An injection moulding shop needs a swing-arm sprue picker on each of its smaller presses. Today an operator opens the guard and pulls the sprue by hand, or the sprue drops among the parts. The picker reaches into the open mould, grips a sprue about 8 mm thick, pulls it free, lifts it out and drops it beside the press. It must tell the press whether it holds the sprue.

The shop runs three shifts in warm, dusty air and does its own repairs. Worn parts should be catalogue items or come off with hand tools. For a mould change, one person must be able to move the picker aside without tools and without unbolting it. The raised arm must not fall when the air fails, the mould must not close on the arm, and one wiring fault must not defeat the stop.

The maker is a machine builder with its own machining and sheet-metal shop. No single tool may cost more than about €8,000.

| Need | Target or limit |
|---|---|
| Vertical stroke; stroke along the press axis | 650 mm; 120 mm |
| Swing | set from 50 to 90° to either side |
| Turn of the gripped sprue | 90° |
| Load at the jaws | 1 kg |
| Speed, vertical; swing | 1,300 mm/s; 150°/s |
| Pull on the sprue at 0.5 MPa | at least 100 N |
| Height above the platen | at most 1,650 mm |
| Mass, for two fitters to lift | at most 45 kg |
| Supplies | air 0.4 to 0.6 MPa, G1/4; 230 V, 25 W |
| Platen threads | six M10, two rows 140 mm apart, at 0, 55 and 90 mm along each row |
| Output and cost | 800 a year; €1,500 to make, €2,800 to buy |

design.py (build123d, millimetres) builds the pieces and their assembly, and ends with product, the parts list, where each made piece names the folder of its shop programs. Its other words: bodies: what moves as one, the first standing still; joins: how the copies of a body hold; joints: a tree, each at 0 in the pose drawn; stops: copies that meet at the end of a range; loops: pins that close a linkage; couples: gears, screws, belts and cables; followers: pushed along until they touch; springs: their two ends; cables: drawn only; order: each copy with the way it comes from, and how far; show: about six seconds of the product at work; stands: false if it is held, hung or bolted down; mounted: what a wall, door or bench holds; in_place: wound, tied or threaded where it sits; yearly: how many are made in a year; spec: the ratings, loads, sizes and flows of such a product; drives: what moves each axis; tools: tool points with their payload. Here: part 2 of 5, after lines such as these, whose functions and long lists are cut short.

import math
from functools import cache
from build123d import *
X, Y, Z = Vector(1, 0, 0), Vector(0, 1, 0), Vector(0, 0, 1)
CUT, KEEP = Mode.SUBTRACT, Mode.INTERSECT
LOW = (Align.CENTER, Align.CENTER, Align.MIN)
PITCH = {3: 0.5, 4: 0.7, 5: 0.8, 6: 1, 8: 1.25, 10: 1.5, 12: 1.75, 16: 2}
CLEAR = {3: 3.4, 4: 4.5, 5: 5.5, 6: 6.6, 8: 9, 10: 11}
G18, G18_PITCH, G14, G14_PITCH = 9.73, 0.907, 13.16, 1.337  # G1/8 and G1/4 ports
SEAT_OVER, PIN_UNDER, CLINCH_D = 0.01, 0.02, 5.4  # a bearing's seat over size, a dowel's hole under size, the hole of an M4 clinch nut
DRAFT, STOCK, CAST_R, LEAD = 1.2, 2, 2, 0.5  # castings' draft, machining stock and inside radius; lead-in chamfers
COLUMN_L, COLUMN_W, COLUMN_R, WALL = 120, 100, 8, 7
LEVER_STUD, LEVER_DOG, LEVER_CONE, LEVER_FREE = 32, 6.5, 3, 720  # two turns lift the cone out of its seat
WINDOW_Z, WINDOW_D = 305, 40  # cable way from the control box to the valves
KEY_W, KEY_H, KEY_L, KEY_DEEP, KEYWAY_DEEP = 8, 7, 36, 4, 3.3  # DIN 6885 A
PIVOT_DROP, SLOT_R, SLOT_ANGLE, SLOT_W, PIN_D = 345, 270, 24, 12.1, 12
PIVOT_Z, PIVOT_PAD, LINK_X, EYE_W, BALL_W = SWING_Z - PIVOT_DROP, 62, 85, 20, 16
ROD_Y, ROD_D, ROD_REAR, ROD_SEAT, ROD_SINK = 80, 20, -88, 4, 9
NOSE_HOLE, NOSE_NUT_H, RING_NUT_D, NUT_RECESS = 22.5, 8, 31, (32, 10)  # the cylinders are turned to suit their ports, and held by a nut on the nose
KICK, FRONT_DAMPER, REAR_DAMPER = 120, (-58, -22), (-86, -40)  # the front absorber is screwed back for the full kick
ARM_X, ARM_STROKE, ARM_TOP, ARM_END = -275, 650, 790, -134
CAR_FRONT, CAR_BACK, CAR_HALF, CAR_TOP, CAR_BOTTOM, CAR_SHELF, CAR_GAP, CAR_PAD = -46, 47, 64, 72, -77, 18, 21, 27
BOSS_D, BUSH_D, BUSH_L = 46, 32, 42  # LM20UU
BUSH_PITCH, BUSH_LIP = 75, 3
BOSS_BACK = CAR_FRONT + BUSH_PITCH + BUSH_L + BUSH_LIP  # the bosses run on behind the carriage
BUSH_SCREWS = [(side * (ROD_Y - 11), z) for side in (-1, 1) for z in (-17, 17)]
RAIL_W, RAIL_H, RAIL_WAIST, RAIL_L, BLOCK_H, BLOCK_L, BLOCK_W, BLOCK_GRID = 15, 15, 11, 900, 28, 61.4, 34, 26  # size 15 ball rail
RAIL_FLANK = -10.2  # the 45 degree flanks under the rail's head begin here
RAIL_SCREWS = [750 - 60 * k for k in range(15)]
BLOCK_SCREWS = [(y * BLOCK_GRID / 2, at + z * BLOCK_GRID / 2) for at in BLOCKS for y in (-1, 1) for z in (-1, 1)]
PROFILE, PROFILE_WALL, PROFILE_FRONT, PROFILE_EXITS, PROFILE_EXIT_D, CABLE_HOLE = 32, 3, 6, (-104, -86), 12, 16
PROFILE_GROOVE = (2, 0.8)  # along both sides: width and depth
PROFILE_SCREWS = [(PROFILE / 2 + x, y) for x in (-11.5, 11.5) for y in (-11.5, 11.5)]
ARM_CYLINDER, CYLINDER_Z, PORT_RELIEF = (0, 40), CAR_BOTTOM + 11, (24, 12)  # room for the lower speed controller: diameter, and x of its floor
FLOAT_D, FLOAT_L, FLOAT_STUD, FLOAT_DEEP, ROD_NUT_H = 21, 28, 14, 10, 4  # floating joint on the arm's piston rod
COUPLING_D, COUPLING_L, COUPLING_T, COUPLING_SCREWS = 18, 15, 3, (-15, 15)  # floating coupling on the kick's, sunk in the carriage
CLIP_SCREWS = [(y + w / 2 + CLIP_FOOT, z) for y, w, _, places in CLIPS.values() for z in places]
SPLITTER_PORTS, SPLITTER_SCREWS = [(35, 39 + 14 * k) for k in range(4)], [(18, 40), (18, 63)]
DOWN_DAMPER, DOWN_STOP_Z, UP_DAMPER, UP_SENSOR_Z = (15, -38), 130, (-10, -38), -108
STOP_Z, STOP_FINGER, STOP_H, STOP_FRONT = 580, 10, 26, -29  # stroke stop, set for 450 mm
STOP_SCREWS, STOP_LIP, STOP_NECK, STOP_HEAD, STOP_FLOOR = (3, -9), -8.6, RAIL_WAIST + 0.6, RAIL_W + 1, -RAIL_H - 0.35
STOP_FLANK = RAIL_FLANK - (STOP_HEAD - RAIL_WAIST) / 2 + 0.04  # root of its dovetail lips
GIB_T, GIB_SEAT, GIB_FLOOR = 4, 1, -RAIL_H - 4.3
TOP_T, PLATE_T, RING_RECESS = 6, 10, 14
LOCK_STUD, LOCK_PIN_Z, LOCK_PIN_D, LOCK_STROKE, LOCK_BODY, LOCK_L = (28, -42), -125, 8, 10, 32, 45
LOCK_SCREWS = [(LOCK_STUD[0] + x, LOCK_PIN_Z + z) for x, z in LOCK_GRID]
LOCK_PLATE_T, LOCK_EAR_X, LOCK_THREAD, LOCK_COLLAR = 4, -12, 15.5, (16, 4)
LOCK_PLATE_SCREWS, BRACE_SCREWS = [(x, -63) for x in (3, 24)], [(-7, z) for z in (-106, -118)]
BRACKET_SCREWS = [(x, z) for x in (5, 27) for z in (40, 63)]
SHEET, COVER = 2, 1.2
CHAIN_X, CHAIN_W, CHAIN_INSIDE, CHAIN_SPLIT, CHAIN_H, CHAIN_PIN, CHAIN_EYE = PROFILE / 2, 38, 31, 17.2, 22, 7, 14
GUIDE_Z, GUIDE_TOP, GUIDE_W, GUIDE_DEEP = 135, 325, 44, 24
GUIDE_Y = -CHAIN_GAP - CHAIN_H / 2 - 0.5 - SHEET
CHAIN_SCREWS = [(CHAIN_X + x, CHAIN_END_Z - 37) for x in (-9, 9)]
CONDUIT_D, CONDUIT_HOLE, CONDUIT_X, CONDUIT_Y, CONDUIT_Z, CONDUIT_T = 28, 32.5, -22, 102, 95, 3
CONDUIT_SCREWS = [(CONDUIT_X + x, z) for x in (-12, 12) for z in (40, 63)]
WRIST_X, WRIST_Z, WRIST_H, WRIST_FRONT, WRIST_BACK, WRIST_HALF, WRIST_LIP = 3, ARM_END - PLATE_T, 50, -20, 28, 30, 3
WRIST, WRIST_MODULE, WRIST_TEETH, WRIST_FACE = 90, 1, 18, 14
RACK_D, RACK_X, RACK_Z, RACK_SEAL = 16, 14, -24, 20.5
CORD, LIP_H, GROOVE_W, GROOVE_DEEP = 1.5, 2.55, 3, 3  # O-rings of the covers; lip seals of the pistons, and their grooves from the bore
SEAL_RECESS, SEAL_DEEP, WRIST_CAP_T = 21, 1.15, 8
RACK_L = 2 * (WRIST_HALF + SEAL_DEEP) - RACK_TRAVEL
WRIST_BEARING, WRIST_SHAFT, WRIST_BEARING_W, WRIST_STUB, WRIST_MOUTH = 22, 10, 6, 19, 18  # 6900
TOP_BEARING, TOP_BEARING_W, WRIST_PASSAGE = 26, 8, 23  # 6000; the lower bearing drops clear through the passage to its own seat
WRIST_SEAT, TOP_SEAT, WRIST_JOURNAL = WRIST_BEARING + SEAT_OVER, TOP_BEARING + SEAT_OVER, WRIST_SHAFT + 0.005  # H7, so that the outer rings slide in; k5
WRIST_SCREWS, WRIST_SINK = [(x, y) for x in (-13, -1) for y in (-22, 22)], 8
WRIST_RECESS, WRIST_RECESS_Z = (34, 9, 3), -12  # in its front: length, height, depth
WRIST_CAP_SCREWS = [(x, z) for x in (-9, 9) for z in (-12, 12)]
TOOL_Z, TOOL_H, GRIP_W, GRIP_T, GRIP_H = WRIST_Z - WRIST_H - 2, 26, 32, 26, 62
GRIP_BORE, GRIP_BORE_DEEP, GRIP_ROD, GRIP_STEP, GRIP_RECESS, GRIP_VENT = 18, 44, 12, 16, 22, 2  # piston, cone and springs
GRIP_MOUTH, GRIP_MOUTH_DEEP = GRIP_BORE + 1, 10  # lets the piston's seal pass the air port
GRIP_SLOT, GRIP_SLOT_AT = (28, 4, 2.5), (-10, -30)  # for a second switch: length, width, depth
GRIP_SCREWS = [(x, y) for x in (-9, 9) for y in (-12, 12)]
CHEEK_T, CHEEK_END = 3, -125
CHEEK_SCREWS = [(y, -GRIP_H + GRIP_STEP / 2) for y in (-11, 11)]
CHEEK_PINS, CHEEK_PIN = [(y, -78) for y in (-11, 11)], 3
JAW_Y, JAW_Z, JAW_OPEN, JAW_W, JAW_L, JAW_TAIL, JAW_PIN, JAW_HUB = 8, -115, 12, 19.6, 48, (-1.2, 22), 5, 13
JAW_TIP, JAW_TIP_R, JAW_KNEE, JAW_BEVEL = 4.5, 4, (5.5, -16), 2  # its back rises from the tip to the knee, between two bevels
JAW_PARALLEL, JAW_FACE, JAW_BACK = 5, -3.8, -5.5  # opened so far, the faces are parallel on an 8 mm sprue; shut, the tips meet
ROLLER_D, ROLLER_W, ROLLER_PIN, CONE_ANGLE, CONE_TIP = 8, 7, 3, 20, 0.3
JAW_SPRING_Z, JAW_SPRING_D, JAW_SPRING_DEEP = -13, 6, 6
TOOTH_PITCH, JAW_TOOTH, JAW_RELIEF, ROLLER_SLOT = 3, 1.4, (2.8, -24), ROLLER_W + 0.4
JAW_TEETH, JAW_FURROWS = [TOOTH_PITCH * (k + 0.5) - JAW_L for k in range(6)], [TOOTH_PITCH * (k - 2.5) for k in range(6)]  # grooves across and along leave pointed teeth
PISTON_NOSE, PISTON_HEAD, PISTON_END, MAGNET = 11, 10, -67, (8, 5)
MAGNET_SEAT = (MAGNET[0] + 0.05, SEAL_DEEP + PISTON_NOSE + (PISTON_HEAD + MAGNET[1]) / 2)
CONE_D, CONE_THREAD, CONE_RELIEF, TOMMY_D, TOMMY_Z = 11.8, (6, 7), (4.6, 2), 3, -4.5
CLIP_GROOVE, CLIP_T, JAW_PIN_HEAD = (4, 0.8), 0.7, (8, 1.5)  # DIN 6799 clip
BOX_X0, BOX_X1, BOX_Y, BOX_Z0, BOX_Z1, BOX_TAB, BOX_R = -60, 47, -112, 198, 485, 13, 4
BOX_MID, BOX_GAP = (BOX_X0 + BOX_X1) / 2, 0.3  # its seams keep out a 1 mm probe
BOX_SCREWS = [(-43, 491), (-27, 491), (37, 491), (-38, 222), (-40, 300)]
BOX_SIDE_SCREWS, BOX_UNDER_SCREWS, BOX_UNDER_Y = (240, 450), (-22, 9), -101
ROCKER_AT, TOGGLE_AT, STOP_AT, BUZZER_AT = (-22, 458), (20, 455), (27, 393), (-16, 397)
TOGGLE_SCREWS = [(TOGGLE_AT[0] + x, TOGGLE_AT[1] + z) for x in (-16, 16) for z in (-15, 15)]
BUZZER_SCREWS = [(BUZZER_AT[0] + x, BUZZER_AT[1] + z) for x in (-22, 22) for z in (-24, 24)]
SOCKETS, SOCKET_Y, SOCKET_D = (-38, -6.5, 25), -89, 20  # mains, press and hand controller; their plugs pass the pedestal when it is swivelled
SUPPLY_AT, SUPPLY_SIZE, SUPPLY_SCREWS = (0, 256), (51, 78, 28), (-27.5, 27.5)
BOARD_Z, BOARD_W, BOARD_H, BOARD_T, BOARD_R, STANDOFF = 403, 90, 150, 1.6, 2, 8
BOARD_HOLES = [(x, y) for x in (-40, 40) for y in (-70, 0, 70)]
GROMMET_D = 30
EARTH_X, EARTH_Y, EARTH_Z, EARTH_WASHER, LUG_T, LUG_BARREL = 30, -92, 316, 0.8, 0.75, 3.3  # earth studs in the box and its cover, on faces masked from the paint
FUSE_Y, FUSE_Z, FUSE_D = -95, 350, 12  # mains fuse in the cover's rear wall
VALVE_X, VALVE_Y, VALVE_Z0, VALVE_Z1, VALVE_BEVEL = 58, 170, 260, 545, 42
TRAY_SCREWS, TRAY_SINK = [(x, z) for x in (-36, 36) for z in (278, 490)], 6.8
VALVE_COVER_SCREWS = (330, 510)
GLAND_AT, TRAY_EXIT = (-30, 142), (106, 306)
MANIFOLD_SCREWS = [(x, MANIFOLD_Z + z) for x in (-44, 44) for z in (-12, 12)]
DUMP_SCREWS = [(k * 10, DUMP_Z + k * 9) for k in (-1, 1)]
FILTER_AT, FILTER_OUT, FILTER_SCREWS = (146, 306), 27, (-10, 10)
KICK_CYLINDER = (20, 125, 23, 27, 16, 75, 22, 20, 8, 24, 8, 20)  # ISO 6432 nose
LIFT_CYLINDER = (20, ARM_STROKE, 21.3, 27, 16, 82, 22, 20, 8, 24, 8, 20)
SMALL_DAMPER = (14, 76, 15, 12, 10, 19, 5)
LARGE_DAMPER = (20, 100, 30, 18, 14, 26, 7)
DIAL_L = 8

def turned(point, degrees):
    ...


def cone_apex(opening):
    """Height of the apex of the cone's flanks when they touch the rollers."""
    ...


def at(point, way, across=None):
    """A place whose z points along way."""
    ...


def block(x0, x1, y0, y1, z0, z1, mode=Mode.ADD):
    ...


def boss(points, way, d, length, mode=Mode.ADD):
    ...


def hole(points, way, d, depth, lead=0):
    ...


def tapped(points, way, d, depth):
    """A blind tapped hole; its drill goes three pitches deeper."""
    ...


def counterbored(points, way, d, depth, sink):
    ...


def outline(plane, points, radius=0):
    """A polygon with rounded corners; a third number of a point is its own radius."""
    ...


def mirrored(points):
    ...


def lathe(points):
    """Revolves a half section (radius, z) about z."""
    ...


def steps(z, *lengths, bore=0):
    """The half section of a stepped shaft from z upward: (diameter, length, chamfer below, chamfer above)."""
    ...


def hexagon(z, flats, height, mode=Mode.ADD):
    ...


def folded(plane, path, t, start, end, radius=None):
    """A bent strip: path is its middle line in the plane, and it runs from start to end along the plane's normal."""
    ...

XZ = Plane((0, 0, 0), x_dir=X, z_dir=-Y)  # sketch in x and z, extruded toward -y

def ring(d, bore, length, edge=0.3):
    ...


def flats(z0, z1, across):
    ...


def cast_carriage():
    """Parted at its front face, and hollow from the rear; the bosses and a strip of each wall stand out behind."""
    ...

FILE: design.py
def make_carriage():
    with BuildPart() as part:
        add(cast_carriage())
        block(CAR_FRONT, BOSS_BACK, -200, 200, CAR_BOTTOM, CAR_TOP, KEEP)
        for side in (-1, 1):
            for z0, z1 in ((CAR_PAD, CAR_TOP), (-CAR_PAD, CAR_BOTTOM)):
                block(CAR_FRONT, BOSS_BACK, side * CAR_HALF, side * 200, z0, z1, CUT)  # pads for the brackets
        block(-BLOCK_H, 0, -BLOCK_W / 2 - 1, BLOCK_W / 2 + 1, CAR_BOTTOM, CAR_TOP, CUT)  # seat of the runner blocks
        counterbored([(CAR_FRONT, y, z) for y, z in BLOCK_SCREWS], X, 4, -CAR_FRONT, 6)
        hole([(CAR_FRONT, 0, 0)], X, COUPLING_D + 1, -CAR_FRONT)
        for y in (-ROD_Y, ROD_Y):
            hole([(CAR_FRONT, y, 0)], X, BUSH_D, BUSH_PITCH + BUSH_L, LEAD)
            hole([(CAR_FRONT, y, 0)], X, ROD_D + 4, BOSS_BACK - CAR_FRONT)
        tapped([(CAR_FRONT, y, z) for y, z in BUSH_SCREWS + CLIP_SCREWS + [(y, 0) for y in COUPLING_SCREWS]], X, 4, 9)
        hole([(*ARM_CYLINDER, CAR_TOP)], -Z, LIFT_CYLINDER[3] + 1, CAR_TOP - CYLINDER_Z)
        hole([(*ARM_CYLINDER, CAR_BOTTOM)], Z, NOSE_HOLE, CAR_SHELF)
        hole([(CAR_BACK, ARM_CYLINDER[1], CYLINDER_Z + LIFT_CYLINDER[4] / 2)], -X, PORT_RELIEF[0], CAR_BACK - PORT_RELIEF[1])
        hole([(*DOWN_DAMPER, CAR_TOP)], -Z, LARGE_DAMPER[0], CAR_SHELF + 6)
        hole([(*UP_DAMPER, CAR_BOTTOM)], Z, SMALL_DAMPER[0], CAR_SHELF + 6)
        hole([(*LOCK_STUD, CAR_BOTTOM)], Z, 12, CAR_SHELF + 6)
        hole([(x, -CAR_HALF, z) for x, z in BRACKET_SCREWS if z < CAR_TOP - CAR_SHELF], Y, 5, WALL + 3)
        tapped([(x, -CAR_HALF, z) for x, z in BRACKET_SCREWS if z > CAR_TOP - CAR_SHELF], Y, 5, 9)
        hole([(x, CAR_HALF, z) for x, z in CONDUIT_SCREWS if z < CAR_TOP - CAR_SHELF], -Y, 5, WALL + 5)
        tapped([(x, CAR_HALF, z) for x, z in CONDUIT_SCREWS if z > CAR_TOP - CAR_SHELF], -Y, 5, 9)
        tapped([(x, -CAR_HALF, z) for x, z in LOCK_PLATE_SCREWS], Y, 5, 10)
        hole([(x, CAR_HALF, z) for x, z in SPLITTER_SCREWS if z < CAR_TOP - CAR_SHELF], -Y, 4, WALL + 5)
        tapped([(x, CAR_HALF, z) for x, z in SPLITTER_SCREWS if z > CAR_TOP - CAR_SHELF], -Y, 4, 11)
    return part.part


def make_bush_spacer():
    """It bears on the sleeves of the two ball bushes."""
    return ring(BUSH_D - 0.4, ROD_D + 6, BUSH_PITCH - BUSH_L, LEAD)


def profile_void():
    half, wall, front = PROFILE / 2, PROFILE_WALL, PROFILE_FRONT
    x0, x1, y = front, PROFILE - wall, half - wall
    side = [(x0, 7, 1), (9, 7, 2), (9, y, 1), (PROFILE - 9, y, 1), (PROFILE - 9, 7, 2), (x1, 7, 1)]
    return side + [(x, -w, r) for x, w, r in reversed(side)]


def arm_section():
    with BuildSketch() as sketch:
        with Locations((PROFILE / 2, 0)):
            RectangleRounded(PROFILE, PROFILE, 2)
        add(outline(Plane.XY, profile_void()), mode=CUT)
        with Locations(*PROFILE_SCREWS):
            Circle((4 - PITCH[4]) / 2, mode=CUT)  # screw ports
        with Locations(*[(PROFILE / 2, side * PROFILE / 2) for side in (-1, 1)]):
            RectangleRounded(PROFILE_GROOVE[0], 2 * PROFILE_GROOVE[1], 0.5, mode=CUT)
    return sketch.sketch


def make_arm_profile():
    """Origin on the rail's seat at its lower end; the tubes run down inside it."""
    length = ARM_TOP - ARM_END
    with BuildPart() as part:
        extrude(arm_section(), length)
        hole([(x, y, 0) for x, y in PROFILE_SCREWS], Z, 4, 13)
        hole([(x, y, length) for x, y in PROFILE_SCREWS], -Z, 4, 13)
        hole([(0, 0, z - ARM_END) for z in RAIL_SCREWS], X, 4, PROFILE_FRONT)
        hole([(PROFILE, 0, z - ARM_END) for z in PROFILE_EXITS], -X, PROFILE_EXIT_D, PROFILE_WALL)
    return part.part


def make_top_plate():
    """Carries the chain's moving end. Its tongue covers the rail and keeps the stroke stop on it."""
    half, tongue = PROFILE / 2, RAIL_W / 2
    with BuildPart() as part:
        extrude(outline(Plane.XY, [(-RAIL_H, -tongue), (0, -half), (PROFILE, -half), (PROFILE, half), (0, half), (-RAIL_H, tongue)], 2), TOP_T, dir=Z)
        hole([(x, y, 0) for x, y in PROFILE_SCREWS], Z, CLEAR[4], TOP_T)
        hole([(CHAIN_X, 0, 0)], Z, CABLE_HOLE, TOP_T)
    return part.part


def make_stroke_stop():
    """Origin on the rail's seat, level with the finger's underside. Two screws on the gib draw its lips against the rail's flanks."""
    (x, y), half, lip, neck, head = DOWN_DAMPER, RAIL_W / 2 + 7.5, STOP_LIP, STOP_NECK / 2, STOP_HEAD / 2
    slot = [(lip, neck), (STOP_FLANK + head - neck, neck), (STOP_FLANK, head), (STOP_FLOOR, head), (STOP_FLOOR, neck), (GIB_FLOOR, neck)]
    with BuildPart() as part:
        extrude(outline(Plane.XY, [(STOP_FRONT, half, 3), (STOP_FRONT, -26, 14), (x - 14, y - 11, 20), (x + 10, y - 11, 9), (x + 10, y + 11, 9), (lip, y + 11, 7), (lip, half, 2)]), STOP_FINGER, dir=Z)
        extrude(outline(Plane.XY, [(STOP_FRONT, half, 3), (STOP_FRONT, -half, 3), (lip, -half, 2), (lip, half, 2)]), STOP_H - STOP_FINGER, dir=-Z)
        extrude(outline(Plane.XY, slot + [(u, -v) for u, v in reversed(slot)]), STOP_H, both=True, mode=CUT)
        hole([(STOP_FRONT, 0, z) for z in STOP_SCREWS], X, 5, GIB_FLOOR - STOP_FRONT)
    return part.part


def make_stop_gib():
    """Origin as the stop's. It bridges the rail's counterbores, and the screws' tips keep it in the stop."""
    with BuildPart() as part:
        block(-RAIL_H - GIB_T, -RAIL_H, -RAIL_WAIST / 2, RAIL_WAIST / 2, STOP_FINGER - STOP_H, STOP_FINGER)
        hole([(-RAIL_H - GIB_T, 0, z) for z in STOP_SCREWS], X, CLEAR[5], GIB_SEAT)
    return part.part


def make_end_plate():
    """Origin on the rail's seat at its upper face."""
    with BuildPart() as part:
        extrude(outline(Plane.XY, [(-21, -55), (43, -55), (43, 52), (-21, 52)], 5), PLATE_T, dir=-Z)
        counterbored([(x, y, -PLATE_T) for x, y in PROFILE_SCREWS], Z, 4, PLATE_T, 4.5)
        hole([(WRIST_X + x, y, 0) for x, y in WRIST_SCREWS], -Z, 4, PLATE_T)
        hole([(*ARM_CYLINDER, 0), (*LOCK_STUD, 0)], -Z, 8, PLATE_T)
        hole([(WRIST_X, 0, -PLATE_T)], Z, RING_RECESS, 1)  # clears the wrist's inner ring
    return part.part


def make_lock_stud():
    """Origin on the end plate. Its cone, which is whole all round, pushes the lock pin aside on the way up."""
    neck, (d, collar) = LOCK_PIN_Z + LOCK_PIN_D / 2 + 0.3 - ARM_END, LOCK_COLLAR
    with BuildPart() as part:
        lathe([(0, -LOCK_THREAD), (3, -LOCK_THREAD), (4, 1 - LOCK_THREAD), (4, -2), (3.1, -2), (3.1, 0), (d / 2, 0), (d / 2, collar), (5, collar), (5, neck), (11, neck), (11, neck + 3), (5, neck + 11), (0, neck + 11)])
        flats(0, collar, 13)
    return part.part


def make_lock_bracket():
    """Origin on the carriage's near pad. Its ear carries the rear kick absorber."""
    t, ear, (y, z) = LOCK_PLATE_T, LOCK_EAR_X, REAR_DAMPER
    y, top, low = y + CAR_HALF, -CAR_PAD - 4, LOCK_PIN_Z - LOCK_BODY / 2 - 2
    with BuildPart() as part:
        folded(Plane.XY, [(ear + 20, -t / 2), (ear + t / 2, -t / 2), (ear + t / 2, y - 14)], t, 2 * z - top - 2, top + 2)
        extrude(outline(XZ, [(ear + 2 * t, top, 0), (CAR_BACK, top, 4), (CAR_BACK, low, 4), (LOCK_STUD[0] - 19, low, 4), (ear - 3, low + 17, 6), (ear - 3, 2 * z - top - 7, 3),
                             (ear + 2 * t + 2, 2 * z - top - 7, 0), (ear + 2 * t + 2, 2 * z - top - 2, 0), (ear + 2 * t, 2 * z - top - 2, 0)]), t, dir=-Y)
        hole([(ear, y, z)], X, SMALL_DAMPER[0] + 0.5, t)
        hole([(x, 0, w) for x, w in LOCK_PLATE_SCREWS], -Y, CLEAR[5], t)
        hole([(x, 0, w) for x, w in LOCK_SCREWS + BRACE_SCREWS], -Y, 4, t)
        hole([(LOCK_STUD[0], 0, LOCK_PIN_Z)], -Y, LOCK_PIN_D + 2, t)
    return part.part


def make_lock_brace():
    """Origin on the lock bracket, whose overhang it stiffens."""
    with BuildPart() as part:
        extrude(outline(XZ, [(-18, -56), (36, -56), (3, -126), (-14, -126)], 2), SHEET, dir=-Y)
        hole([(x, 0, z) for x, z in LOCK_PLATE_SCREWS], -Y, CLEAR[5], SHEET)
        hole([(x, 0, z) for x, z in BRACE_SCREWS], -Y, CLEAR[4], SHEET)
    return part.part


def make_chain_guide():
    """A channel for the chain's fixed leg, on a shelf that is screwed to the carriage."""
    t, half, web, wall = SHEET, GUIDE_W / 2, GUIDE_Y + SHEET / 2, -CAR_HALF - SHEET / 2
    x0, x1, shelf = CHAIN_X - half, CHAIN_X + half, GUIDE_Z + SHEET / 2
    with BuildPart() as part:
        folded(Plane.YZ, [(web, GUIDE_Z + 30), (web, shelf), (wall, shelf), (wall, CAR_PAD + 3)], t, x0 + 2 * t, x1 - 2 * t)
        folded(Plane.XY, [(x0 + t / 2, GUIDE_Y + GUIDE_DEEP), (x0 + t / 2, web), (x1 - t / 2, web), (x1 - t / 2, GUIDE_Y + GUIDE_DEEP)], t, GUIDE_Z + 3 * t, GUIDE_TOP)
        hole([(x, GUIDE_Y, z) for x, z in CHAIN_SCREWS], Y, CLEAR[4], t)
        with BuildSketch(XZ.offset(-GUIDE_Y)):  # slots for a tie
            with Locations(*[(x, z - 30) for x, z in CHAIN_SCREWS]):
                SlotOverall(10, 4)
        extrude(amount=-t, mode=CUT)
        with BuildSketch(Plane.XY.offset(GUIDE_Z)):
            with Locations((CHAIN_X, GUIDE_Y + 22)):
                SlotOverall(28, 22, rotation=90)
        extrude(amount=t, mode=CUT)
        hole([(x, -CAR_HALF, z) for x, z in BRACKET_SCREWS], -Y, CLEAR[5], t)
    return part.part


def make_guide_gusset():
    """MIG-welded to the edges of the guide's wall and shelf, and into the side of its channel."""
    wall, web, mouth, shelf = -CAR_HALF, GUIDE_Y + 2 * SHEET + 0.5, GUIDE_Y + GUIDE_DEEP, GUIDE_Z + SHEET
    shape = [(wall, CAR_PAD + 3, 1), (wall, shelf, 4), (mouth + 10, shelf, 8), (mouth - 4, shelf + 14, 8), (mouth - 4, shelf + 45, 2), (web, shelf + 45, 2),
             (web, GUIDE_Z - 12, 4), (mouth, GUIDE_Z - 12, 10), (wall - 21, GUIDE_Z - 60, 20), (wall - 12, CAR_PAD + 3, 2)]
    with BuildPart() as part:
        extrude(outline(Plane.YZ.offset(CHAIN_X - GUIDE_W / 2 + SHEET), shape), SHEET, dir=X)
    return part.part


def make_conduit_bracket():
    t = CONDUIT_T
    with BuildPart() as part:
        folded(Plane.YZ, [(CAR_HALF + t / 2, CAR_PAD + 3), (CAR_HALF + t / 2, CONDUIT_Z - t / 2), (CONDUIT_Y + 26, CONDUIT_Z - t / 2)], t, CONDUIT_X - 24, CONDUIT_X + 24)
        fillet(part.edges().filter_by(Axis.Z).group_by(Axis.Y)[-1], 15)
        hole([(CONDUIT_X, CONDUIT_Y, CONDUIT_Z)], -Z, CONDUIT_HOLE, t)
        hole([(x, CAR_HALF, z) for x, z in CONDUIT_SCREWS], Y, CLEAR[5], t)
    return part.part


# ---------------------------------------------------------------- wrist
def make_wrist_body():
    """Origin on the output axis at its upper face."""
    with BuildPart() as part:
        block(WRIST_FRONT, WRIST_BACK, -WRIST_HALF, WRIST_HALF, -WRIST_H, 0)
        chamfer(part.edges().filter_by(Axis.Z).group_by(Axis.X)[0], 2)
        hole([(0, 0, 0)], -Z, TOP_SEAT, TOP_BEARING_W + 0.2, LEAD)
        hole([(0, 0, 0)], -Z, WRIST_PASSAGE, WRIST_H - WRIST_LIP - WRIST_BEARING_W - 1)
        hole([(0, 0, 0)], -Z, WRIST_SEAT, WRIST_H - WRIST_LIP)
        hole([(0, 0, 0)], -Z, WRIST_MOUTH, WRIST_H)
        counterbored([(x, y, -WRIST_H) for x, y in WRIST_SCREWS], Z, 4, WRIST_H, WRIST_SINK)
        with BuildSketch(Plane((WRIST_FRONT, 0, WRIST_RECESS_Z), x_dir=Y, z_dir=X)):
            RectangleRounded(*WRIST_RECESS[:2], 3.5)
        extrude(amount=WRIST_RECESS[2], mode=CUT)
        for side in (-1, 1):
            hole([(RACK_X, side * WRIST_HALF, RACK_Z)], -side * Y, RACK_D, 2 * WRIST_HALF, LEAD)
            tapped([(RACK_X + x, side * WRIST_HALF, RACK_Z + z) for x, z in WRIST_CAP_SCREWS], -side * Y, 3, 7)
    return part.part


def make_wrist_cap():
    """Origin on the rack's axis at the face that seals. The rack stops on the floor of the seal's recess."""
    with BuildPart() as part:
        with BuildSketch():
            RectangleRounded(2 * (WRIST_BACK - RACK_X), 34, 3)
        extrude(amount=WRIST_CAP_T)
        hole([(0, 0, 0)], Z, SEAL_RECESS, SEAL_DEEP)
        hole([(0, 0, WRIST_CAP_T)], -Z, 5, WRIST_CAP_T)
        counterbored([(x, y, WRIST_CAP_T) for x, y in WRIST_CAP_SCREWS], -Z, 3, WRIST_CAP_T, 3.2)
    return part.part


BACKLASH, RACK_TEETH_HALF, STUB_FLAT = 0.06, RACK_SEAL - 4, (3 - WRIST_H - WRIST_STUB, -WRIST_H - 6)
RACK_PITCH_X = WRIST_MODULE * WRIST_TEETH / 2 - RACK_X  # the pitch line, from the rack's axis
RACK_GAPS = [math.pi * WRIST_MODULE * (k + 0.25) for k in range(-4, 4)]


def make_rack_piston():
    """Along z, with its teeth toward -x and a lip seal near each end."""
    m, d, groove, end = WRIST_MODULE, RACK_D - 0.06, GROOVE_W, RACK_L / 2 - RACK_SEAL - GROOVE_W / 2
    slope, half = math.tan(math.radians(20)), math.pi * WRIST_MODULE / 4 + BACKLASH / 2
    with BuildPart() as part:
        lathe(steps(-RACK_L / 2, (d, end, LEAD), (RACK_D - 2 * GROOVE_DEEP, groove), (d, 2 * RACK_SEAL - groove), (RACK_D - 2 * GROOVE_DEEP, groove), (d, end, 0, LEAD)))
        block(RACK_PITCH_X - m, -RACK_D, -RACK_D, RACK_D, -RACK_TEETH_HALF, RACK_TEETH_HALF, CUT)
        for z in RACK_GAPS:
            gap = [(RACK_PITCH_X + 1.25 * m, half - 1.25 * m * slope), (RACK_PITCH_X - 1.1 * m, half + 1.1 * m * slope)]
            extrude(outline(XZ, [(x, z + w) for x, w in gap] + [(x, z - w) for x, w in reversed(gap)]), RACK_D, both=True, mode=CUT)
    return part.part


def gear(m, teeth):
    """An involute outline with a tooth on +x."""
    r, angle = m * teeth / 2, math.radians(20)
    base, root = r * math.cos(angle), r - 1.25 * m
    involute = lambda radius: math.tan(a := math.acos(min(base / radius, 1))) - a
    flank = [(q, math.degrees((math.pi * m / 2 - BACKLASH) / (2 * r) + involute(r) - involute(q))) for q in (base + (r + m - base) * k / 4 for k in range(5))]
    with BuildSketch() as sketch:
        with BuildLine():
            for k in range(teeth):
                a, step, foot = 360 * k / teeth, 360 / teeth, flank[0][1]
                for side in (-1, 1):
                    Spline(*[turned((q, 0), a + side * w) for q, w in flank])
                    Line(turned((root, 0), a + side * foot), turned((base, 0), a + side * foot))
                Line(*[turned((r + m, 0), a + side * flank[-1][1]) for side in (-1, 1)])
                ThreePointArc(*[turned((root, 0), a + w) for w in (foot, step / 2, step - foot)])
        make_face()
    return sketch.sketch


def make_wrist_pinion():
    """Origin at its upper end. The flat on its stub, toward -x, clocks the tool block."""
    w, low, collar, seat = WRIST_BEARING_W, WRIST_H - WRIST_LIP, 13, WRIST_JOURNAL
    upper, lower = -RACK_Z - WRIST_FACE / 2 - TOP_BEARING_W, low - w + RACK_Z - WRIST_FACE / 2
    with BuildPart() as part:
        lathe(steps(-WRIST_H - WRIST_STUB, (WRIST_SHAFT - 0.03, WRIST_STUB + WRIST_LIP, LEAD), (seat, w), (collar, lower + WRIST_FACE + upper - 0.1), (seat, TOP_BEARING_W, 0, LEAD)))
        with Locations((0, 0, RACK_Z - WRIST_FACE / 2)):
            add(extrude(gear(WRIST_MODULE, WRIST_TEETH), WRIST_FACE, mode=Mode.PRIVATE))
        block(1 - WRIST_SHAFT / 2, -WRIST_SHAFT, -WRIST_SHAFT, WRIST_SHAFT, *STUB_FLAT, CUT)
    return part.part


# ---------------------------------------------------------------- gripper
def make_thrust_ring():
    """Between the wrist's lower inner ring and the tool block."""
    return ring(13.5, WRIST_SHAFT + 0.2, WRIST_Z - WRIST_H + WRIST_LIP - TOOL_Z, 0.2)


def make_tool_block():
    """Origin on top. It closes the gripper's bore, and two set screws hold it on the wrist's stub."""
    with BuildPart() as part:
        block(-GRIP_T / 2, GRIP_T / 2, -GRIP_W / 2, GRIP_W / 2, -TOOL_H, 0)
        chamfer(part.edges().filter_by(Axis.Z), 1)
        hole([(0, 0, 0)], -Z, WRIST_SHAFT, WRIST_STUB, LEAD)
        counterbored([(x, y, 0) for x, y in GRIP_SCREWS], -Z, 3, TOOL_H, 12)
        hole([(0, 0, -TOOL_H)], Z, GRIP_RECESS, SEAL_DEEP)
        hole([(-GRIP_T / 2, 0, -9)], X, 6, GRIP_T / 2)
        hole([(0, GRIP_W / 2, -9)], -Y, 6, GRIP_W / 2)
        tapped([(3, -GRIP_W / 2, -13)], Y, 3, 6)
    return part.part


SENSOR_SCREWS = [(y, -16) for y in (-12, 12)]


def make_gripper_body():
    with BuildPart() as part:
        block(-GRIP_T / 2, GRIP_T / 2, -GRIP_W / 2, GRIP_W / 2, -GRIP_H, 0)
        chamfer(part.edges().filter_by(Axis.Z), 1)
        for side in (-1, 1):
            block(side * (GRIP_T / 2 - CHEEK_T), side * GRIP_T, -GRIP_W, GRIP_W, -GRIP_H, GRIP_STEP - GRIP_H, CUT)
        hole([(0, 0, 0)], -Z, GRIP_MOUTH, GRIP_MOUTH_DEEP)
        hole([(0, 0, -GRIP_MOUTH_DEEP)], -Z, GRIP_BORE, GRIP_BORE_DEEP - GRIP_MOUTH_DEEP, 0.4)
        hole([(0, 0, 0)], -Z, GRIP_ROD, GRIP_H)
        tapped([(x, y, 0) for x, y in GRIP_SCREWS], -Z, 3, 7)
        hole([(-GRIP_T / 2, y, z) for y, z in CHEEK_SCREWS], X, 4, GRIP_T)
        hole([(0, -GRIP_W / 2, -6)], Y, 5, GRIP_W / 2)  # air port
        hole([(0, GRIP_W / 2, 2 - GRIP_BORE_DEEP)], -Y, GRIP_VENT, GRIP_W / 2)  # vent
        tapped([(GRIP_T / 2, y, z) for y, z in SENSOR_SCREWS], -X, 3, 6)
        with BuildSketch(Plane((-GRIP_T / 2, *GRIP_SLOT_AT), x_dir=Z, z_dir=X)):
            SlotOverall(*GRIP_SLOT[:2])
        extrude(amount=GRIP_SLOT[2], mode=CUT)
    return part.part


def make_grip_piston():
    """Drawn at rest, with its nose against the tool block. The magnet lies in its head, and passes the switch as the jaws shut."""
    d, land = GRIP_BORE - 0.08, (PISTON_HEAD - GROOVE_W) / 2
    with BuildPart() as part:
        lathe(steps(PISTON_END, (GRIP_ROD - 0.06, -PISTON_END - PISTON_NOSE - PISTON_HEAD, LEAD), (d, land, LEAD), (GRIP_BORE - 2 * GROOVE_DEEP, GROOVE_W), (d, land, 0, LEAD), (13, PISTON_NOSE + SEAL_DEEP, 0, LEAD)))
        hole([(0, 0, SEAL_DEEP)], -Z, *MAGNET_SEAT)
        tapped([(0, 0, PISTON_END)], Z, CONE_THREAD[0], 11)
    return part.part


def cone_flank():
    """The tip and the rim (y, z) of a flank, from the shoulder."""
    return [(r, cone_apex(JAW_OPEN) + r / math.tan(math.radians(CONE_ANGLE)) - PISTON_END) for r in (CONE_TIP, CONE_D / 2)]


def turned_grip_cone():
    tip, _ = cone_flank()
    with BuildPart() as part:
        lathe(steps(tip[1], (CONE_D, -tip[1]), CONE_RELIEF, (*CONE_THREAD, 0, 0.8)))
    return part.part


def make_grip_cone():
    """Origin at the shoulder that bears on the piston. Its two flanks are flat, hardened and ground, so each roller bears on a line; the rollers keep it square."""
    tip, rim = cone_flank()
    with BuildPart() as part:
        add(turned_grip_cone())
        for side in (-1, 1):
            extrude(outline(Plane.YZ, [(side * y, z) for y, z in (tip, rim, (CONE_D, rim[1]), (CONE_D, tip[1]))]), CONE_D, both=True, mode=CUT)
        hole([(-CONE_D / 2, 0, TOMMY_Z)], X, TOMMY_D, CONE_D)
    return part.part


def make_cheek():
    """Origin on the gripper's axis; it lies in y and z."""
    half, top = GRIP_W / 2, GRIP_STEP - GRIP_H - 0.2
    with BuildPart() as part:
        extrude(outline(Plane.YZ, mirrored([(half, top, 1), (half, CHEEK_END, 9)])), CHEEK_T, dir=X)
        hole([(0, y, z) for y, z in CHEEK_SCREWS], X, CLEAR[4], CHEEK_T)
        hole([(0, y, z) for y, z in CHEEK_PINS], X, CHEEK_PIN - PIN_UNDER, CHEEK_T)
        hole([(0, side * JAW_Y, JAW_Z) for side in (-1, 1)], X, JAW_PIN, CHEEK_T)
    return part.part


JAW_RIDGE = [(JAW_FACE + JAW_TIP + k * (JAW_KNEE[0] - JAW_FACE - JAW_TIP), k * (JAW_KNEE[1] + JAW_L) - JAW_L) for k in (-0.1, 0.9)]  # the ends (y, z) of the bevels

def make_jaw():
    """Origin on its pivot, drawn as it holds a sprue: the toothed face is parallel to z."""
    (y, z), face, ear, relief = JAW_TAIL, JAW_FACE, ROLLER_D / 2 - 0.4, JAW_RELIEF
    with BuildPart() as part:
        shape = [(face, -JAW_L, 0), (face + JAW_TIP, -JAW_L, 2), (*JAW_KNEE, 20), (JAW_HUB / 2, -2, 6), (y + ear, z + ear, ear - 0.2), (y - ear, z + ear, ear - 0.2),
                 (y - ear, 9, 6), (JAW_BACK, 2, 5), (JAW_BACK, -18, 2), (face + relief[0], relief[1], 5.2), (face, JAW_TEETH[-1] + TOOTH_PITCH / 2, 0)]
        extrude(outline(Plane.YZ, shape), JAW_W / 2, both=True)
        extrude(outline(XZ, mirrored([(JAW_W / 2, 2 * z, 0), (JAW_W / 2, -JAW_L, JAW_TIP_R)])), JAW_HUB, both=True, mode=KEEP)
        for side in (-1, 1):
            start, end = (Vector(side * JAW_W / 2, *p) for p in JAW_RIDGE)
            extrude(outline(Plane(start, x_dir=-side * X, z_dir=end - start), [(0, -JAW_BEVEL), (JAW_BEVEL, 0), (0, JAW_BEVEL)]), (end - start).length, dir=end - start, mode=CUT)
            with Locations(at(end, -side * X)):
                Cone(JAW_BEVEL, 0, JAW_BEVEL, align=LOW, mode=CUT)
        block(-ROLLER_SLOT / 2, ROLLER_SLOT / 2, -20, 20, z - ROLLER_D / 2 - 1, z + 10, CUT)
        hole([(-JAW_W / 2, 0, 0)], X, JAW_PIN + 0.03, JAW_W)
        hole([(-JAW_W / 2, y, z)], X, ROLLER_PIN - PIN_UNDER, JAW_W)
        hole([(0, JAW_BACK, JAW_SPRING_Z)], Y, JAW_SPRING_D + 1, JAW_SPRING_DEEP)
        for at_z in JAW_TEETH:
            extrude(outline(Plane.YZ, [(face, at_z - JAW_TOOTH), (face + JAW_TOOTH, at_z), (face, at_z + JAW_TOOTH)]), JAW_W / 2, both=True, mode=CUT)
        for x in JAW_FURROWS:
            extrude(outline(Plane.XY.offset(-JAW_L), [(x - JAW_TOOTH, face), (x, face + JAW_TOOTH), (x + JAW_TOOTH, face)]), JAW_L + relief[1], dir=Z, mode=CUT)
    return part.part


def make_jaw_pin():
    """Origin under its head."""
    d = JAW_PIN - 0.03
    with BuildPart() as part:
        lathe(steps(-JAW_PIN_HEAD[1], (*JAW_PIN_HEAD, LEAD), (d, GRIP_T + 0.2), CLIP_GROOVE, (d, 1.5, 0, 0.3)))
    return part.part


def make_roller():
    return ring(ROLLER_D, ROLLER_PIN + 0.05, ROLLER_W, 0.2)


PISTON_SPRING = (16, 1.2, GRIP_BORE_DEEP - PISTON_NOSE - PISTON_HEAD)  # outside, wire, fitted length
PISTON_SPRING_COILS, PISTON_SPRING_FREE = 4.5, 32  # active coils and free length
JAW_SEAT = turned((JAW_BACK + JAW_SPRING_DEEP, JAW_SPRING_Z), JAW_OPEN - JAW_PARALLEL)
JAW_SPRING, JAW_SPRING_AT = (JAW_SPRING_D - 0.6, 0.6, round(2 * (JAW_Y + JAW_SEAT[0]) - 0.7, 1)), JAW_Z + JAW_SEAT[1] - 0.3
JAW_SPRING_COILS, JAW_SPRING_FREE = 16, 27  # active coils and free length


def coil(outer, wire, length):
    return ring(outer, outer - 2 * wire, length, 0)


def make_piston_spring():
    """Returns the piston at every cycle of the press, so it is shot-peened."""
    return coil(*PISTON_SPRING)


def make_jaw_spring():
    return coil(*JAW_SPRING)


# ---------------------------------------------------------------- control box and valve box
SIDE = COLUMN_W / 2
BOX_FLOOR = BOX_Z0 + COVER + BOX_GAP
BOX_FLANGE_Y, BOX_FLANGE_Z = -SIDE - 14, (BOX_SIDE_SCREWS[0] - 12, BOX_SIDE_SCREWS[1] + 12)
BOX_LIP = (BOX_X0 + BOX_R + 2 * COVER, BOX_X1 - BOX_R - 2 * COVER)  # the ends of the cover's lip under the floor


def make_box_back():
    """Back and floor fill the cover from wall to wall. The column closes the reliefs of its flange."""
    t, x0, x1, front, (low, high) = SHEET, BOX_X0 + COVER, BOX_X1 - COVER, BOX_Y + COVER + BOX_GAP, BOX_FLANGE_Z
    with BuildPart() as part:
        folded(Plane.YZ, [(-SIDE - t / 2, BOX_Z1 + BOX_TAB), (-SIDE - t / 2, BOX_FLOOR + t / 2), (front, BOX_FLOOR + t / 2)], t, x0 + BOX_GAP, x1 - BOX_GAP)
        fillet(part.edges().filter_by(Axis.Z).group_by(Axis.Y)[0], BOX_R - BOX_GAP)
        block(BOX_LIP[0] - BOX_GAP, BOX_LIP[1] + BOX_GAP, front, BOX_Y + 2 * COVER, BOX_FLOOR, BOX_FLOOR + t, CUT)  # clears the bend of the cover's lip
        block(x1 - 2 * t, x1, -SIDE, -SIDE - t, low - t, high + t, CUT)
        folded(Plane.XY, [(x1 - 10, -SIDE - t / 2), (x1 - t / 2, -SIDE - t / 2), (x1 - t / 2, -SIDE - 22)], t, low, high)
        hole([(x, -SIDE, z) for x, z in BOX_SCREWS], -Y, CLEAR[5], t)
        hole([(0, -SIDE, WINDOW_Z)], -Y, GROMMET_D, t)
        hole([(EARTH_X, -SIDE, EARTH_Z)], -Y, 4, t)
        hole([(BOX_MID + x, -SIDE, BOARD_Z + z) for x, z in BOARD_HOLES], -Y, 4.2, t)
        with Locations(*[at((SUPPLY_AT[0] + x, -SIDE, SUPPLY_AT[1]), Y) for x in SUPPLY_SCREWS]):
            CounterSinkHole(CLEAR[3] / 2, 3.4, t, counter_sink_angle=90)
        hole([(x1, BOX_FLANGE_Y, z) for z in BOX_SIDE_SCREWS], -X, CLINCH_D, t)
        hole([(x, BOX_UNDER_Y, BOX_FLOOR) for x in BOX_UNDER_SCREWS], Z, CLINCH_D, t)
        hole([(x, SOCKET_Y, BOX_FLOOR) for x in SOCKETS], Z, SOCKET_D + 0.3, t)
    return part.part


def make_box_cover():
    """Its walls lap the edges of back and floor, and the floor closes the reliefs of its lip."""
    t, front, edge = COVER, BOX_Y + COVER / 2, -SIDE - BOX_GAP
    with BuildPart() as part:
        folded(Plane.XY, [(BOX_X0 + t / 2, edge), (BOX_X0 + t / 2, front), (BOX_X1 - t / 2, front), (BOX_X1 - t / 2, edge)], t, BOX_Z0, BOX_Z1 - t, BOX_R)
        block(BOX_LIP[0] - t, BOX_LIP[1] + t, BOX_Y, BOX_Y + t, BOX_Z0, BOX_FLOOR + t, CUT)
        folded(Plane.YZ, [(front, BOX_FLOOR + 10), (front, BOX_FLOOR - t / 2), (BOX_UNDER_Y + 6, BOX_FLOOR - t / 2)], t, *BOX_LIP)
        block(ROCKER_AT[0] - 11, ROCKER_AT[0] + 11, BOX_Y, BOX_Y + t, ROCKER_AT[1] - 14.25, ROCKER_AT[1] + 14.25, CUT)
        hole([(TOGGLE_AT[0], BOX_Y, TOGGLE_AT[1])], Y, 6.3, t)
        hole([(STOP_AT[0], BOX_Y, STOP_AT[1])], Y, 16.2, t)
        sound = [turned((r, 0), 360 * k / count) for r, count in ((0, 1), (7, 6), (14, 12), (21, 16)) for k in range(count)]
        hole([(BUZZER_AT[0] + x, BOX_Y, BUZZER_AT[1] + z) for x, z in sound], Y, 2.5, t)
        hole([(x, BOX_Y, z) for x, z in BUZZER_SCREWS + TOGGLE_SCREWS], Y, CLEAR[3], t)
        hole([(x, SOCKET_Y, BOX_Z0) for x in SOCKETS], Z, SOCKET_D + 7, 2 * t)
        hole([(BOX_X1, EARTH_Y, EARTH_Z)], -X, 4, t)
        hole([(BOX_X1, FUSE_Y, FUSE_Z)], -X, FUSE_D + 0.3, t)
        hole([(BOX_X1, BOX_FLANGE_Y, z) for z in BOX_SIDE_SCREWS], -X, CLEAR[4], t)
        hole([(x, BOX_UNDER_Y, BOX_Z0) for x in BOX_UNDER_SCREWS], Z, CLEAR[4], 2 * t)
    return part.part


def make_box_roof():
    """TIG-welded on the cover's three walls, and ground flush."""
    back, r = -SIDE - SHEET - BOX_GAP, BOX_R + COVER
    with BuildPart() as part:
        extrude(outline(Plane.XY.offset(BOX_Z1), [(BOX_X0, back, 0), (BOX_X0, BOX_Y, r), (BOX_X1, BOX_Y, r), (BOX_X1, back, 0)]), COVER, dir=-Z)
    return part.part


def make_board():
    """The relay and input board."""
    with BuildPart() as part:
        with BuildSketch():
            RectangleRounded(BOARD_W, BOARD_H, BOARD_R)
        extrude(amount=BOARD_T)
        hole([(x, y, 0) for x, y in BOARD_HOLES], Z, 3.2, BOARD_T)
    return part.part


def valve_box_side(x, inset):
    return outline(Plane.YZ.offset(x), [(SIDE + 8, VALVE_Z0 + inset), (VALVE_Y - VALVE_BEVEL - inset / 2, VALVE_Z0 + inset), (VALVE_Y - 8, VALVE_Z0 + VALVE_BEVEL + inset * 1.5 - 8),
                                        (VALVE_Y - 8, VALVE_Z1 - 5), (SIDE + 8, VALVE_Z1 - 5)])


def make_valve_tray():
    """Back, rear wall and roof of the valve box."""
    t, back, front, outer = SHEET, SIDE + SHEET / 2, COVER - VALVE_X, VALVE_Y - COVER
    rear = VALVE_X - t / 2
    with BuildPart() as part:
        folded(Plane.XY, [(front + t / 2, SIDE + 22), (front + t / 2, back), (rear, back), (rear, SIDE + 20)], t, VALVE_Z0 + 2, VALVE_Z1 - 5)
        extrude(valve_box_side(VALVE_X - t, 2), t, dir=X)
        for z in VALVE_COVER_SCREWS:
            folded(Plane.XY, [(rear, VALVE_Y - 20), (rear, outer - t / 2), (VALVE_X - 22, outer - t / 2)], t, z - 12, z + 12)
        folded(Plane.YZ, [(back, VALVE_Z1 - 20), (back, VALVE_Z1 - t / 2), (outer - 0.3, VALVE_Z1 - t / 2)], t, front + 2 * t + 0.5, VALVE_X - 2 * t - 0.5)
        block(front + 0.3, VALVE_X, SIDE + 6, outer - 0.3, VALVE_Z1 - t, VALVE_Z1)
        hole([(x, SIDE, z) for x, z in TRAY_SCREWS], Y, CLEAR[5], t)
        with Locations(*[at((x, SIDE, z), -Y) for x, z in MANIFOLD_SCREWS + DUMP_SCREWS]):
            CounterSinkHole(CLEAR[3] / 2, TRAY_SINK / 2, t, counter_sink_angle=90)
        hole([(0, SIDE, WINDOW_Z)], Y, GROMMET_D, t)
        hole([(*GLAND_AT, VALVE_Z1)], -Z, CONDUIT_HOLE, t)
        hole([(VALVE_X, *TRAY_EXIT)], -X, GROMMET_D, t)
        hole([(VALVE_X, FILTER_AT[0] + y, FILTER_AT[1]) for y in FILTER_SCREWS], -X, CLEAR[4], t)
        hole([(front, SIDE + 14, z) for z in VALVE_COVER_SCREWS], X, CLINCH_D, t)
        hole([(VALVE_X - 14, outer, z) for z in VALVE_COVER_SCREWS], -Y, CLINCH_D, t)
    return part.part


def make_valve_cover():
    t, knee = COVER, VALVE_Z0 + VALVE_BEVEL
    outer, front = VALVE_Y - t / 2, t / 2 - VALVE_X
    with BuildPart() as part:
        folded(Plane.YZ, [(outer, VALVE_Z1), (outer, knee), (outer - VALVE_BEVEL, VALVE_Z0), (SIDE + 0.5, VALVE_Z0)], t, 2 * t + 0.5 - VALVE_X, VALVE_X)
        folded(Plane.XY, [(20 - VALVE_X, outer), (front, outer), (front, SIDE + 0.5)], t, knee + 2, VALVE_Z1)
        extrude(outline(Plane.YZ.offset(-VALVE_X), [(SIDE + 0.5, knee + 2), (SIDE + 0.5, VALVE_Z0), (outer - VALVE_BEVEL, VALVE_Z0), (outer - 3, knee - 3), (outer - 3, knee + 2)]), t, dir=X)
        hole([(-VALVE_X, SIDE + 14, z) for z in VALVE_COVER_SCREWS], X, CLEAR[4], t)
        hole([(VALVE_X - 14, VALVE_Y, z) for z in VALVE_COVER_SCREWS], -Y, CLEAR[4], t)
    return part.part


# ---------------------------------------------------------------- standard parts
def screw(d, length, head, socket, top):
    with BuildPart() as part:
        lathe([(0, -length), (0.38 * d, -length), (d / 2, 0.12 * d - length), *head])
        hexagon(top - 0.5 * d, socket, d, CUT)
    return part.part


@cache
def cap_screw(d, length):  # ISO 4762
    head, socket = {3: (5.5, 2.5), 4: (7, 3), 5: (8.5, 4), 6: (10, 5), 8: (13, 6)}[d]
    return screw(d, length, [(d / 2, 0), (head / 2, 0), (head / 2, 0.9 * d), (0.45 * head, d), (0, d)], socket, d)


@cache
def button_screw(d, length):  # ISO 7380
    head, high, socket = {3: (5.7, 1.65, 2), 4: (7.6, 2.2, 2.5), 5: (9.5, 2.75, 3)}[d]
    return screw(d, length, [(d / 2, 0), (head / 2, 0), (head / 2, 0.15 * high), (0.42 * head, 0.6 * high), (0.26 * head, high), (0, high)], socket, high + 0.1 * d)


@cache
def flat_screw(d, length):  # ISO 10642
    return screw(d, length, [(d / 2, -0.62 * d), (1.12 * d, 0), (0, 0)], {3: 2, 4: 2.5}[d], 0)


@cache
def set_screw(d, length):  # ISO 4026
    return screw(d, length, [(d / 2, 0), (0, 0)], d / 2, 0)


@cache
def nut(d, flats, height):
    with BuildPart() as part:
        hexagon(0, flats, height)
        edge = 0.045 * flats
        revolve(outline(Plane.XZ, [(d / 2, 0), (flats / 2, 0), (0.58 * flats, edge), (0.58 * flats, height - edge), (flats / 2, height), (d / 2, height)]), Axis.Z, mode=KEEP)
    return part.part


def hex_bolt(d, length, flats, height):  # ISO 4017
    with BuildPart() as part:
        add(nut(d, flats, height))
        lathe(steps(-length, (d, length + height, 0.075 * d)))
    return part.part


@cache
def insert_nut(d, flats, height, total):  # ISO 10511
    with BuildPart() as part:
        add(nut(d, flats, height))
        lathe([(d / 2, height), (0.47 * flats, height), (0.4 * flats, total), (d / 2, total)])
    return part.part


def clinch_nut():
    with BuildPart() as part:
        lathe(steps(-0.9, (CLINCH_D, 0.9), (7.9, 2), bore=4))
    return part.part


def e_clip():
    """Open toward +x."""
    with BuildPart() as part:
        add(ring(9, CLIP_GROOVE[0], CLIP_T, 0))
        block(0, 5, -1.67, 1.67, 0, CLIP_T, CUT)
    return part.part


def dowel(d, length):  # ISO 2338
    with BuildPart() as part:
        lathe(steps(0, (d, length, d / 12, d / 12)))
    return part.part


def o_ring(bore):
    with BuildPart() as part:
        Torus((bore + CORD) / 2, CORD / 2)
    return part.part


def lip_seal(bore):
    """A U-ring for a piston's groove, with its lips toward +z."""
    outer, inner, h = bore / 2, bore / 2 - GROOVE_DEEP, LIP_H / 2
    half = [(0.3, -h), (-0.25, h - 0.3), (0.45, h), (1.2, -0.2)]
    with BuildPart() as part:
        lathe([(inner + r, z) for r, z in half] + [(outer - r, z) for r, z in reversed(half)])
    return part.part


def ring_nut():
    """Driven by a face spanner."""
    with BuildPart() as part:
        add(ring(RING_NUT_D, KICK_CYLINDER[6], NOSE_NUT_H, LEAD))
        hole([(0, side * (RING_NUT_D + KICK_CYLINDER[6]) / 4, NOSE_NUT_H) for side in (-1, 1)], -Z, 2.5, 4)
    return part.part


def clinch_stud(d, length):
    with BuildPart() as part:
        lathe(steps(0, (d, length, 0, 0.12 * d)))
    return part.part


def ring_lug():
    """Crimp ring terminal M4; the wire leaves along x."""
    with BuildPart() as part:
        boss([(0, 0, 0)], Z, 8, LUG_T)
        block(0, 6.8, -1.4, 1.4, 0, LUG_T)
        boss([(6.2, 0, LUG_BARREL / 2)], X, LUG_BARREL - 0.1, 4.8)
        hole([(0, 0, 0)], Z, 4.3, LUG_T)
        hole([(7, 0, LUG_BARREL / 2)], X, 2, 4)
    return part.part


def cable_bush(d, wall):
    """Origin under its flange, on the wall that it lines."""
    with BuildPart() as part:
        lathe(steps(-1, (d + 2, 1), (d, wall, 0, 0.3), bore=d - 2))
    return part.part


def parallel_key():
    with BuildPart() as part:
        with BuildSketch():
            SlotOverall(KEY_L, KEY_W)
        extrude(amount=KEY_H)
    return part.part


def disc(d, height):
    with BuildPart() as part:
        Cylinder(d / 2, height, align=LOW)
    return part.part


# ---------------------------------------------------------------- units as sold
def cylinder_ports(size, turn=False):
    """Where the front and the rear port lie: a point on the cap, and the way out."""
    r, cap, length = size[3] / 2, size[4], size[1] + size[5]
    side = -1 if turn else 1
    return [(Vector(0, r, -cap / 2), Y), (Vector(0, side * r, cap / 2 - length), side * Y)]


def cylinder_barrel(size, eye=0, turn=False):
    """Origin at the shoulder behind the nose; the rod points to +z."""
    bore, stroke, tube, cap_d, cap, dead, nose, nose_l, rod = size[:9]
    length = stroke + dead
    with BuildPart() as part:
        lathe(steps(-length, (cap_d, cap, 1, 1), (tube, length - 2 * cap), (cap_d, cap, 1, LEAD), (nose, nose_l, 0, 1)))
        hole([(0, 0, -cap)], -Z, bore, length - 2 * cap)
        hole([(0, 0, nose_l)], -Z, rod + 0.1, nose_l + cap)
        for point, way in cylinder_ports(size, turn):
            hole([point], -way, G18, 7)
        if eye:
            extrude(outline(Plane.YZ, [(-12, -length, 0), (-12, -length - eye - 12, 11), (12, -length - eye - 12, 11), (12, -length, 0)]), EYE_W / 2, both=True)
            hole([(-EYE_W / 2, 0, -length - eye)], X, PIN_D, EYE_W)
    return part.part


def cylinder_rod(size):
    """Drawn fully in."""
    bore, stroke, _, _, cap, dead, _, _, rod, reach, thread, thread_l = size
    low, piston = cap - stroke - dead + 0.1, dead - 2 * cap - 0.2
    with BuildPart() as part:
        lathe(steps(low, (bore - 0.2, piston), (rod, reach - low - piston, 0, 0.3), (thread, thread_l, 0, 0.8)))
    return part.part


def floating_joint():
    """Origin on the shoulder of its stud, which points to -z; the ball inside is left undrawn."""
    with BuildPart() as part:
        lathe(steps(-FLOAT_STUD, (8, FLOAT_STUD, 0.8), (13, 6), (FLOAT_D, FLOAT_L - 13, 2, 1), (13, 7)))
        hexagon(FLOAT_L - 7, 13, 7)
        hole([(0, 0, FLOAT_L)], -Z, 8, FLOAT_DEEP)
    return part.part


def rod_coupling():
    """Origin under its flange. The threaded sleeve inside floats sideways, and is left undrawn."""
    with BuildPart() as part:
        with BuildSketch():
            SlotOverall(2 * COUPLING_SCREWS[1] + 10, COUPLING_D + 4)
        extrude(amount=COUPLING_T)
        boss([(0, 0, 0)], -Z, COUPLING_D, COUPLING_L)
        hole([(0, 0, COUPLING_T)], -Z, 8, COUPLING_T + COUPLING_L)
        hole([(x, 0, 0) for x in COUPLING_SCREWS], Z, CLEAR[4], COUPLING_T)
    return part.part


ROD_END_H, ROD_END_BALL = 50, 22.2  # female rod end M12 x 1.25, bore 12


def rod_end_eye():
    with BuildPart() as part:
        boss([(-6, 0, 0)], X, 30, 12)
        fillet(part.edges().filter_by(GeomType.CIRCLE), 1.8)
        boss([(0, 0, -ROD_END_H)], Z, 17.5, ROD_END_H - 16)
        block(-5, 5, -7, 7, -17, -10)
        hexagon(-ROD_END_H, 19, 6.5)
        hole([(0, 0, -ROD_END_H)], Z, 12, 22)
        Sphere(ROD_END_BALL / 2 + 0.03, mode=CUT)
    return part.part


def rod_end_ball():
    with BuildPart() as part:
        Sphere(ROD_END_BALL / 2)
        Box(BALL_W, ROD_END_BALL, ROD_END_BALL, mode=KEEP)
        hole([(-BALL_W / 2, 0, 0)], X, PIN_D, BALL_W)
    return part.part


def damper_body(size):
    """Origin at its front face; the plunger points to +z."""
    d, length, stroke = size[:3]
    with BuildPart() as part:
        lathe(steps(-length, (d, length, 1, 0.8)))
        hole([(0, 0, 0)], -Z, 0.3 * d + 0.1, stroke + 15)
    return part.part


def damper_dial(size):
    d, length = size[:2]
    with BuildPart() as part:
        lathe(steps(-length - DIAL_L, (0.75 * d, DIAL_L, 1)))
    return part.part


def damper_plunger(size):
    """Drawn pushed in."""
    d, _, stroke, cap, cap_l = size[:5]
    with BuildPart() as part:
        lathe(steps(-stroke - 14, (0.3 * d, stroke + 14), (cap, cap_l, 0, 1.5)))
    return part.part


def ball_bush():
    with BuildPart() as part:
        lathe(steps(0, (BUSH_D, 5.75, LEAD), (30.5, 1.6), (BUSH_D, 27.3), (30.5, 1.6), (BUSH_D, 5.75, 0, LEAD), bore=ROD_D + 0.02))
    return part.part


def rail_section(play):
    """Across the rail, with its seat at x = 0 and its head toward -x."""
    w, n, h = RAIL_W / 2 + play, RAIL_WAIST / 2 + play, RAIL_H
    side = [(play, w), (-0.45 * h, w), (-0.58 * h, n), (RAIL_FLANK, n), (RAIL_FLANK + n - w, w), (-0.95 * h - play, w), (-h - play, w - 0.05 * h)]
    return outline(Plane.XY, side + [(x, -y) for x, y in reversed(side)])


def rail():
    """Origin on its seat at the upper end."""
    with BuildPart() as part:
        extrude(rail_section(0), RAIL_L, dir=-Z)
        hole([(-RAIL_H, 0, z - ARM_TOP) for z in RAIL_SCREWS], X, 4.5, RAIL_H)
        hole([(-RAIL_H, 0, z - ARM_TOP) for z in RAIL_SCREWS], X, 7.5, 5.3)
    return part.part


def runner_block():
    with BuildPart() as part:
        block(-BLOCK_H, -4.3, -BLOCK_W / 2, BLOCK_W / 2, -19.7, 19.7)
        block(1.2 - BLOCK_H, -4.3, 0.5 - BLOCK_W / 2, BLOCK_W / 2 - 0.5, -BLOCK_L / 2, BLOCK_L / 2)
        extrude(rail_section(0.04), BLOCK_L, both=True, mode=CUT)
        hole([(-BLOCK_H, y * BLOCK_GRID / 2, z * BLOCK_GRID / 2) for y in (-1, 1) for z in (-1, 1)], X, 4, 5)
    return part.part


def clamp_lever(d, stud, reach, hub, dog=0):
    """An adjustable clamping lever: the stud points to -z, the lever to +x."""
    high = 1.25 * hub
    with BuildPart() as part:
        for x, z, w, h in [(0, 0.7 * high, 0.62, 0.5), (0.3 * reach, 0.84 * high, 0.54, 0.42), (0.65 * reach, 1.05 * high, 0.64, 0.42), (reach, 1.25 * high, 0.68, 0.4)]:
            with BuildSketch(Plane((x, 0, z), x_dir=Y, z_dir=X)):
                Ellipse(w * hub / 2, h * hub / 2)
        loft()
        shank = [(dog, LEVER_DOG, LEVER_CONE), (d, stud - LEVER_DOG, 1.2)] if dog else [(d, stud, 0.6)]
        lathe(steps(-stud, *shank, (0.72 * hub, 0.2 * high), (hub, 0.8 * high, 0, 0.12 * hub)))
    return part.part


FLOW_H, FLOW_REACH, ELBOW_H, ELBOW_REACH, FITTING_H = 12, 24, 9.5, 16, 20


def flow_valve():
    """One-way speed controller, G1/8: the tube goes in from +x."""
    with BuildPart() as part:
        lathe(steps(-6, (G18, 6, LEAD), (11, 5), (14, 14, 0, 1), (8, 3), (4, 5), (8, 5, LEAD, LEAD)))
        hexagon(0, 12, 5)
        boss([(0, 0, FLOW_H)], X, 11, FLOW_REACH)
        hole([(FLOW_REACH, 0, FLOW_H)], -X, 6.2, 14)
        hole([(FLOW_REACH, 0, FLOW_H)], -X, 3, FLOW_REACH)
        hole([(0, 0, -6)], Z, 4, 6 + FLOW_H + 2)
    return part.part


PILOT_H = 27


def check_controller():
    """A speed controller with a pilot-operated check valve: the pilot's 4 mm tube goes in above the other, and the button on top lets the held air out."""
    with BuildPart() as part:
        add(flow_valve())
        lathe(steps(18, (14, 16, 0, 1), (8, 3), (6, 4, 0, LEAD)))
        boss([(0, 0, PILOT_H)], X, 9, ELBOW_REACH + 2)
        hole([(ELBOW_REACH + 2, 0, PILOT_H)], -X, 4.2, 10)
    return part.part


def elbow(*needle):
    """Push-in elbow, M5: the tube goes in from +x. With a needle on top it is a speed controller."""
    with BuildPart() as part:
        lathe(steps(-3.5, (5, 3.5, 0.4), (7, 4), (9.5, 10.5, 0, 1), *needle))
        hexagon(0, 8, 4)
        boss([(0, 0, ELBOW_H)], X, 9, ELBOW_REACH)
        hole([(ELBOW_REACH, 0, ELBOW_H)], -X, 4.2, 10)
        hole([(ELBOW_REACH, 0, ELBOW_H)], -X, 2, ELBOW_REACH)
        hole([(0, 0, -3.5)], Z, 2.4, 5 + ELBOW_H)
    return part.part


def supply_elbow():
    """Push-in elbow, G1/4: the 8 mm tube goes in from +x."""
    with BuildPart() as part:
        lathe(steps(-8, (G14, 8, LEAD), (12, 5), (14, 14, 0, 2)))
        hexagon(0, 16, 5)
        boss([(0, 0, FLOW_H)], X, 13.5, FITTING_H)
        hole([(FITTING_H, 0, FLOW_H)], -X, 8.2, 12)
        hole([(FITTING_H, 0, FLOW_H)], -X, 5, FITTING_H)
        hole([(0, 0, -8)], Z, 6, 8 + FLOW_H + 3)
    return part.part


BRANCHES = {1: [(0, 0)], 2: [(-4.2, 0), (4.2, 0)], 3: [(-4.2, 0), (4.2, -3.9), (4.2, 3.9)]}
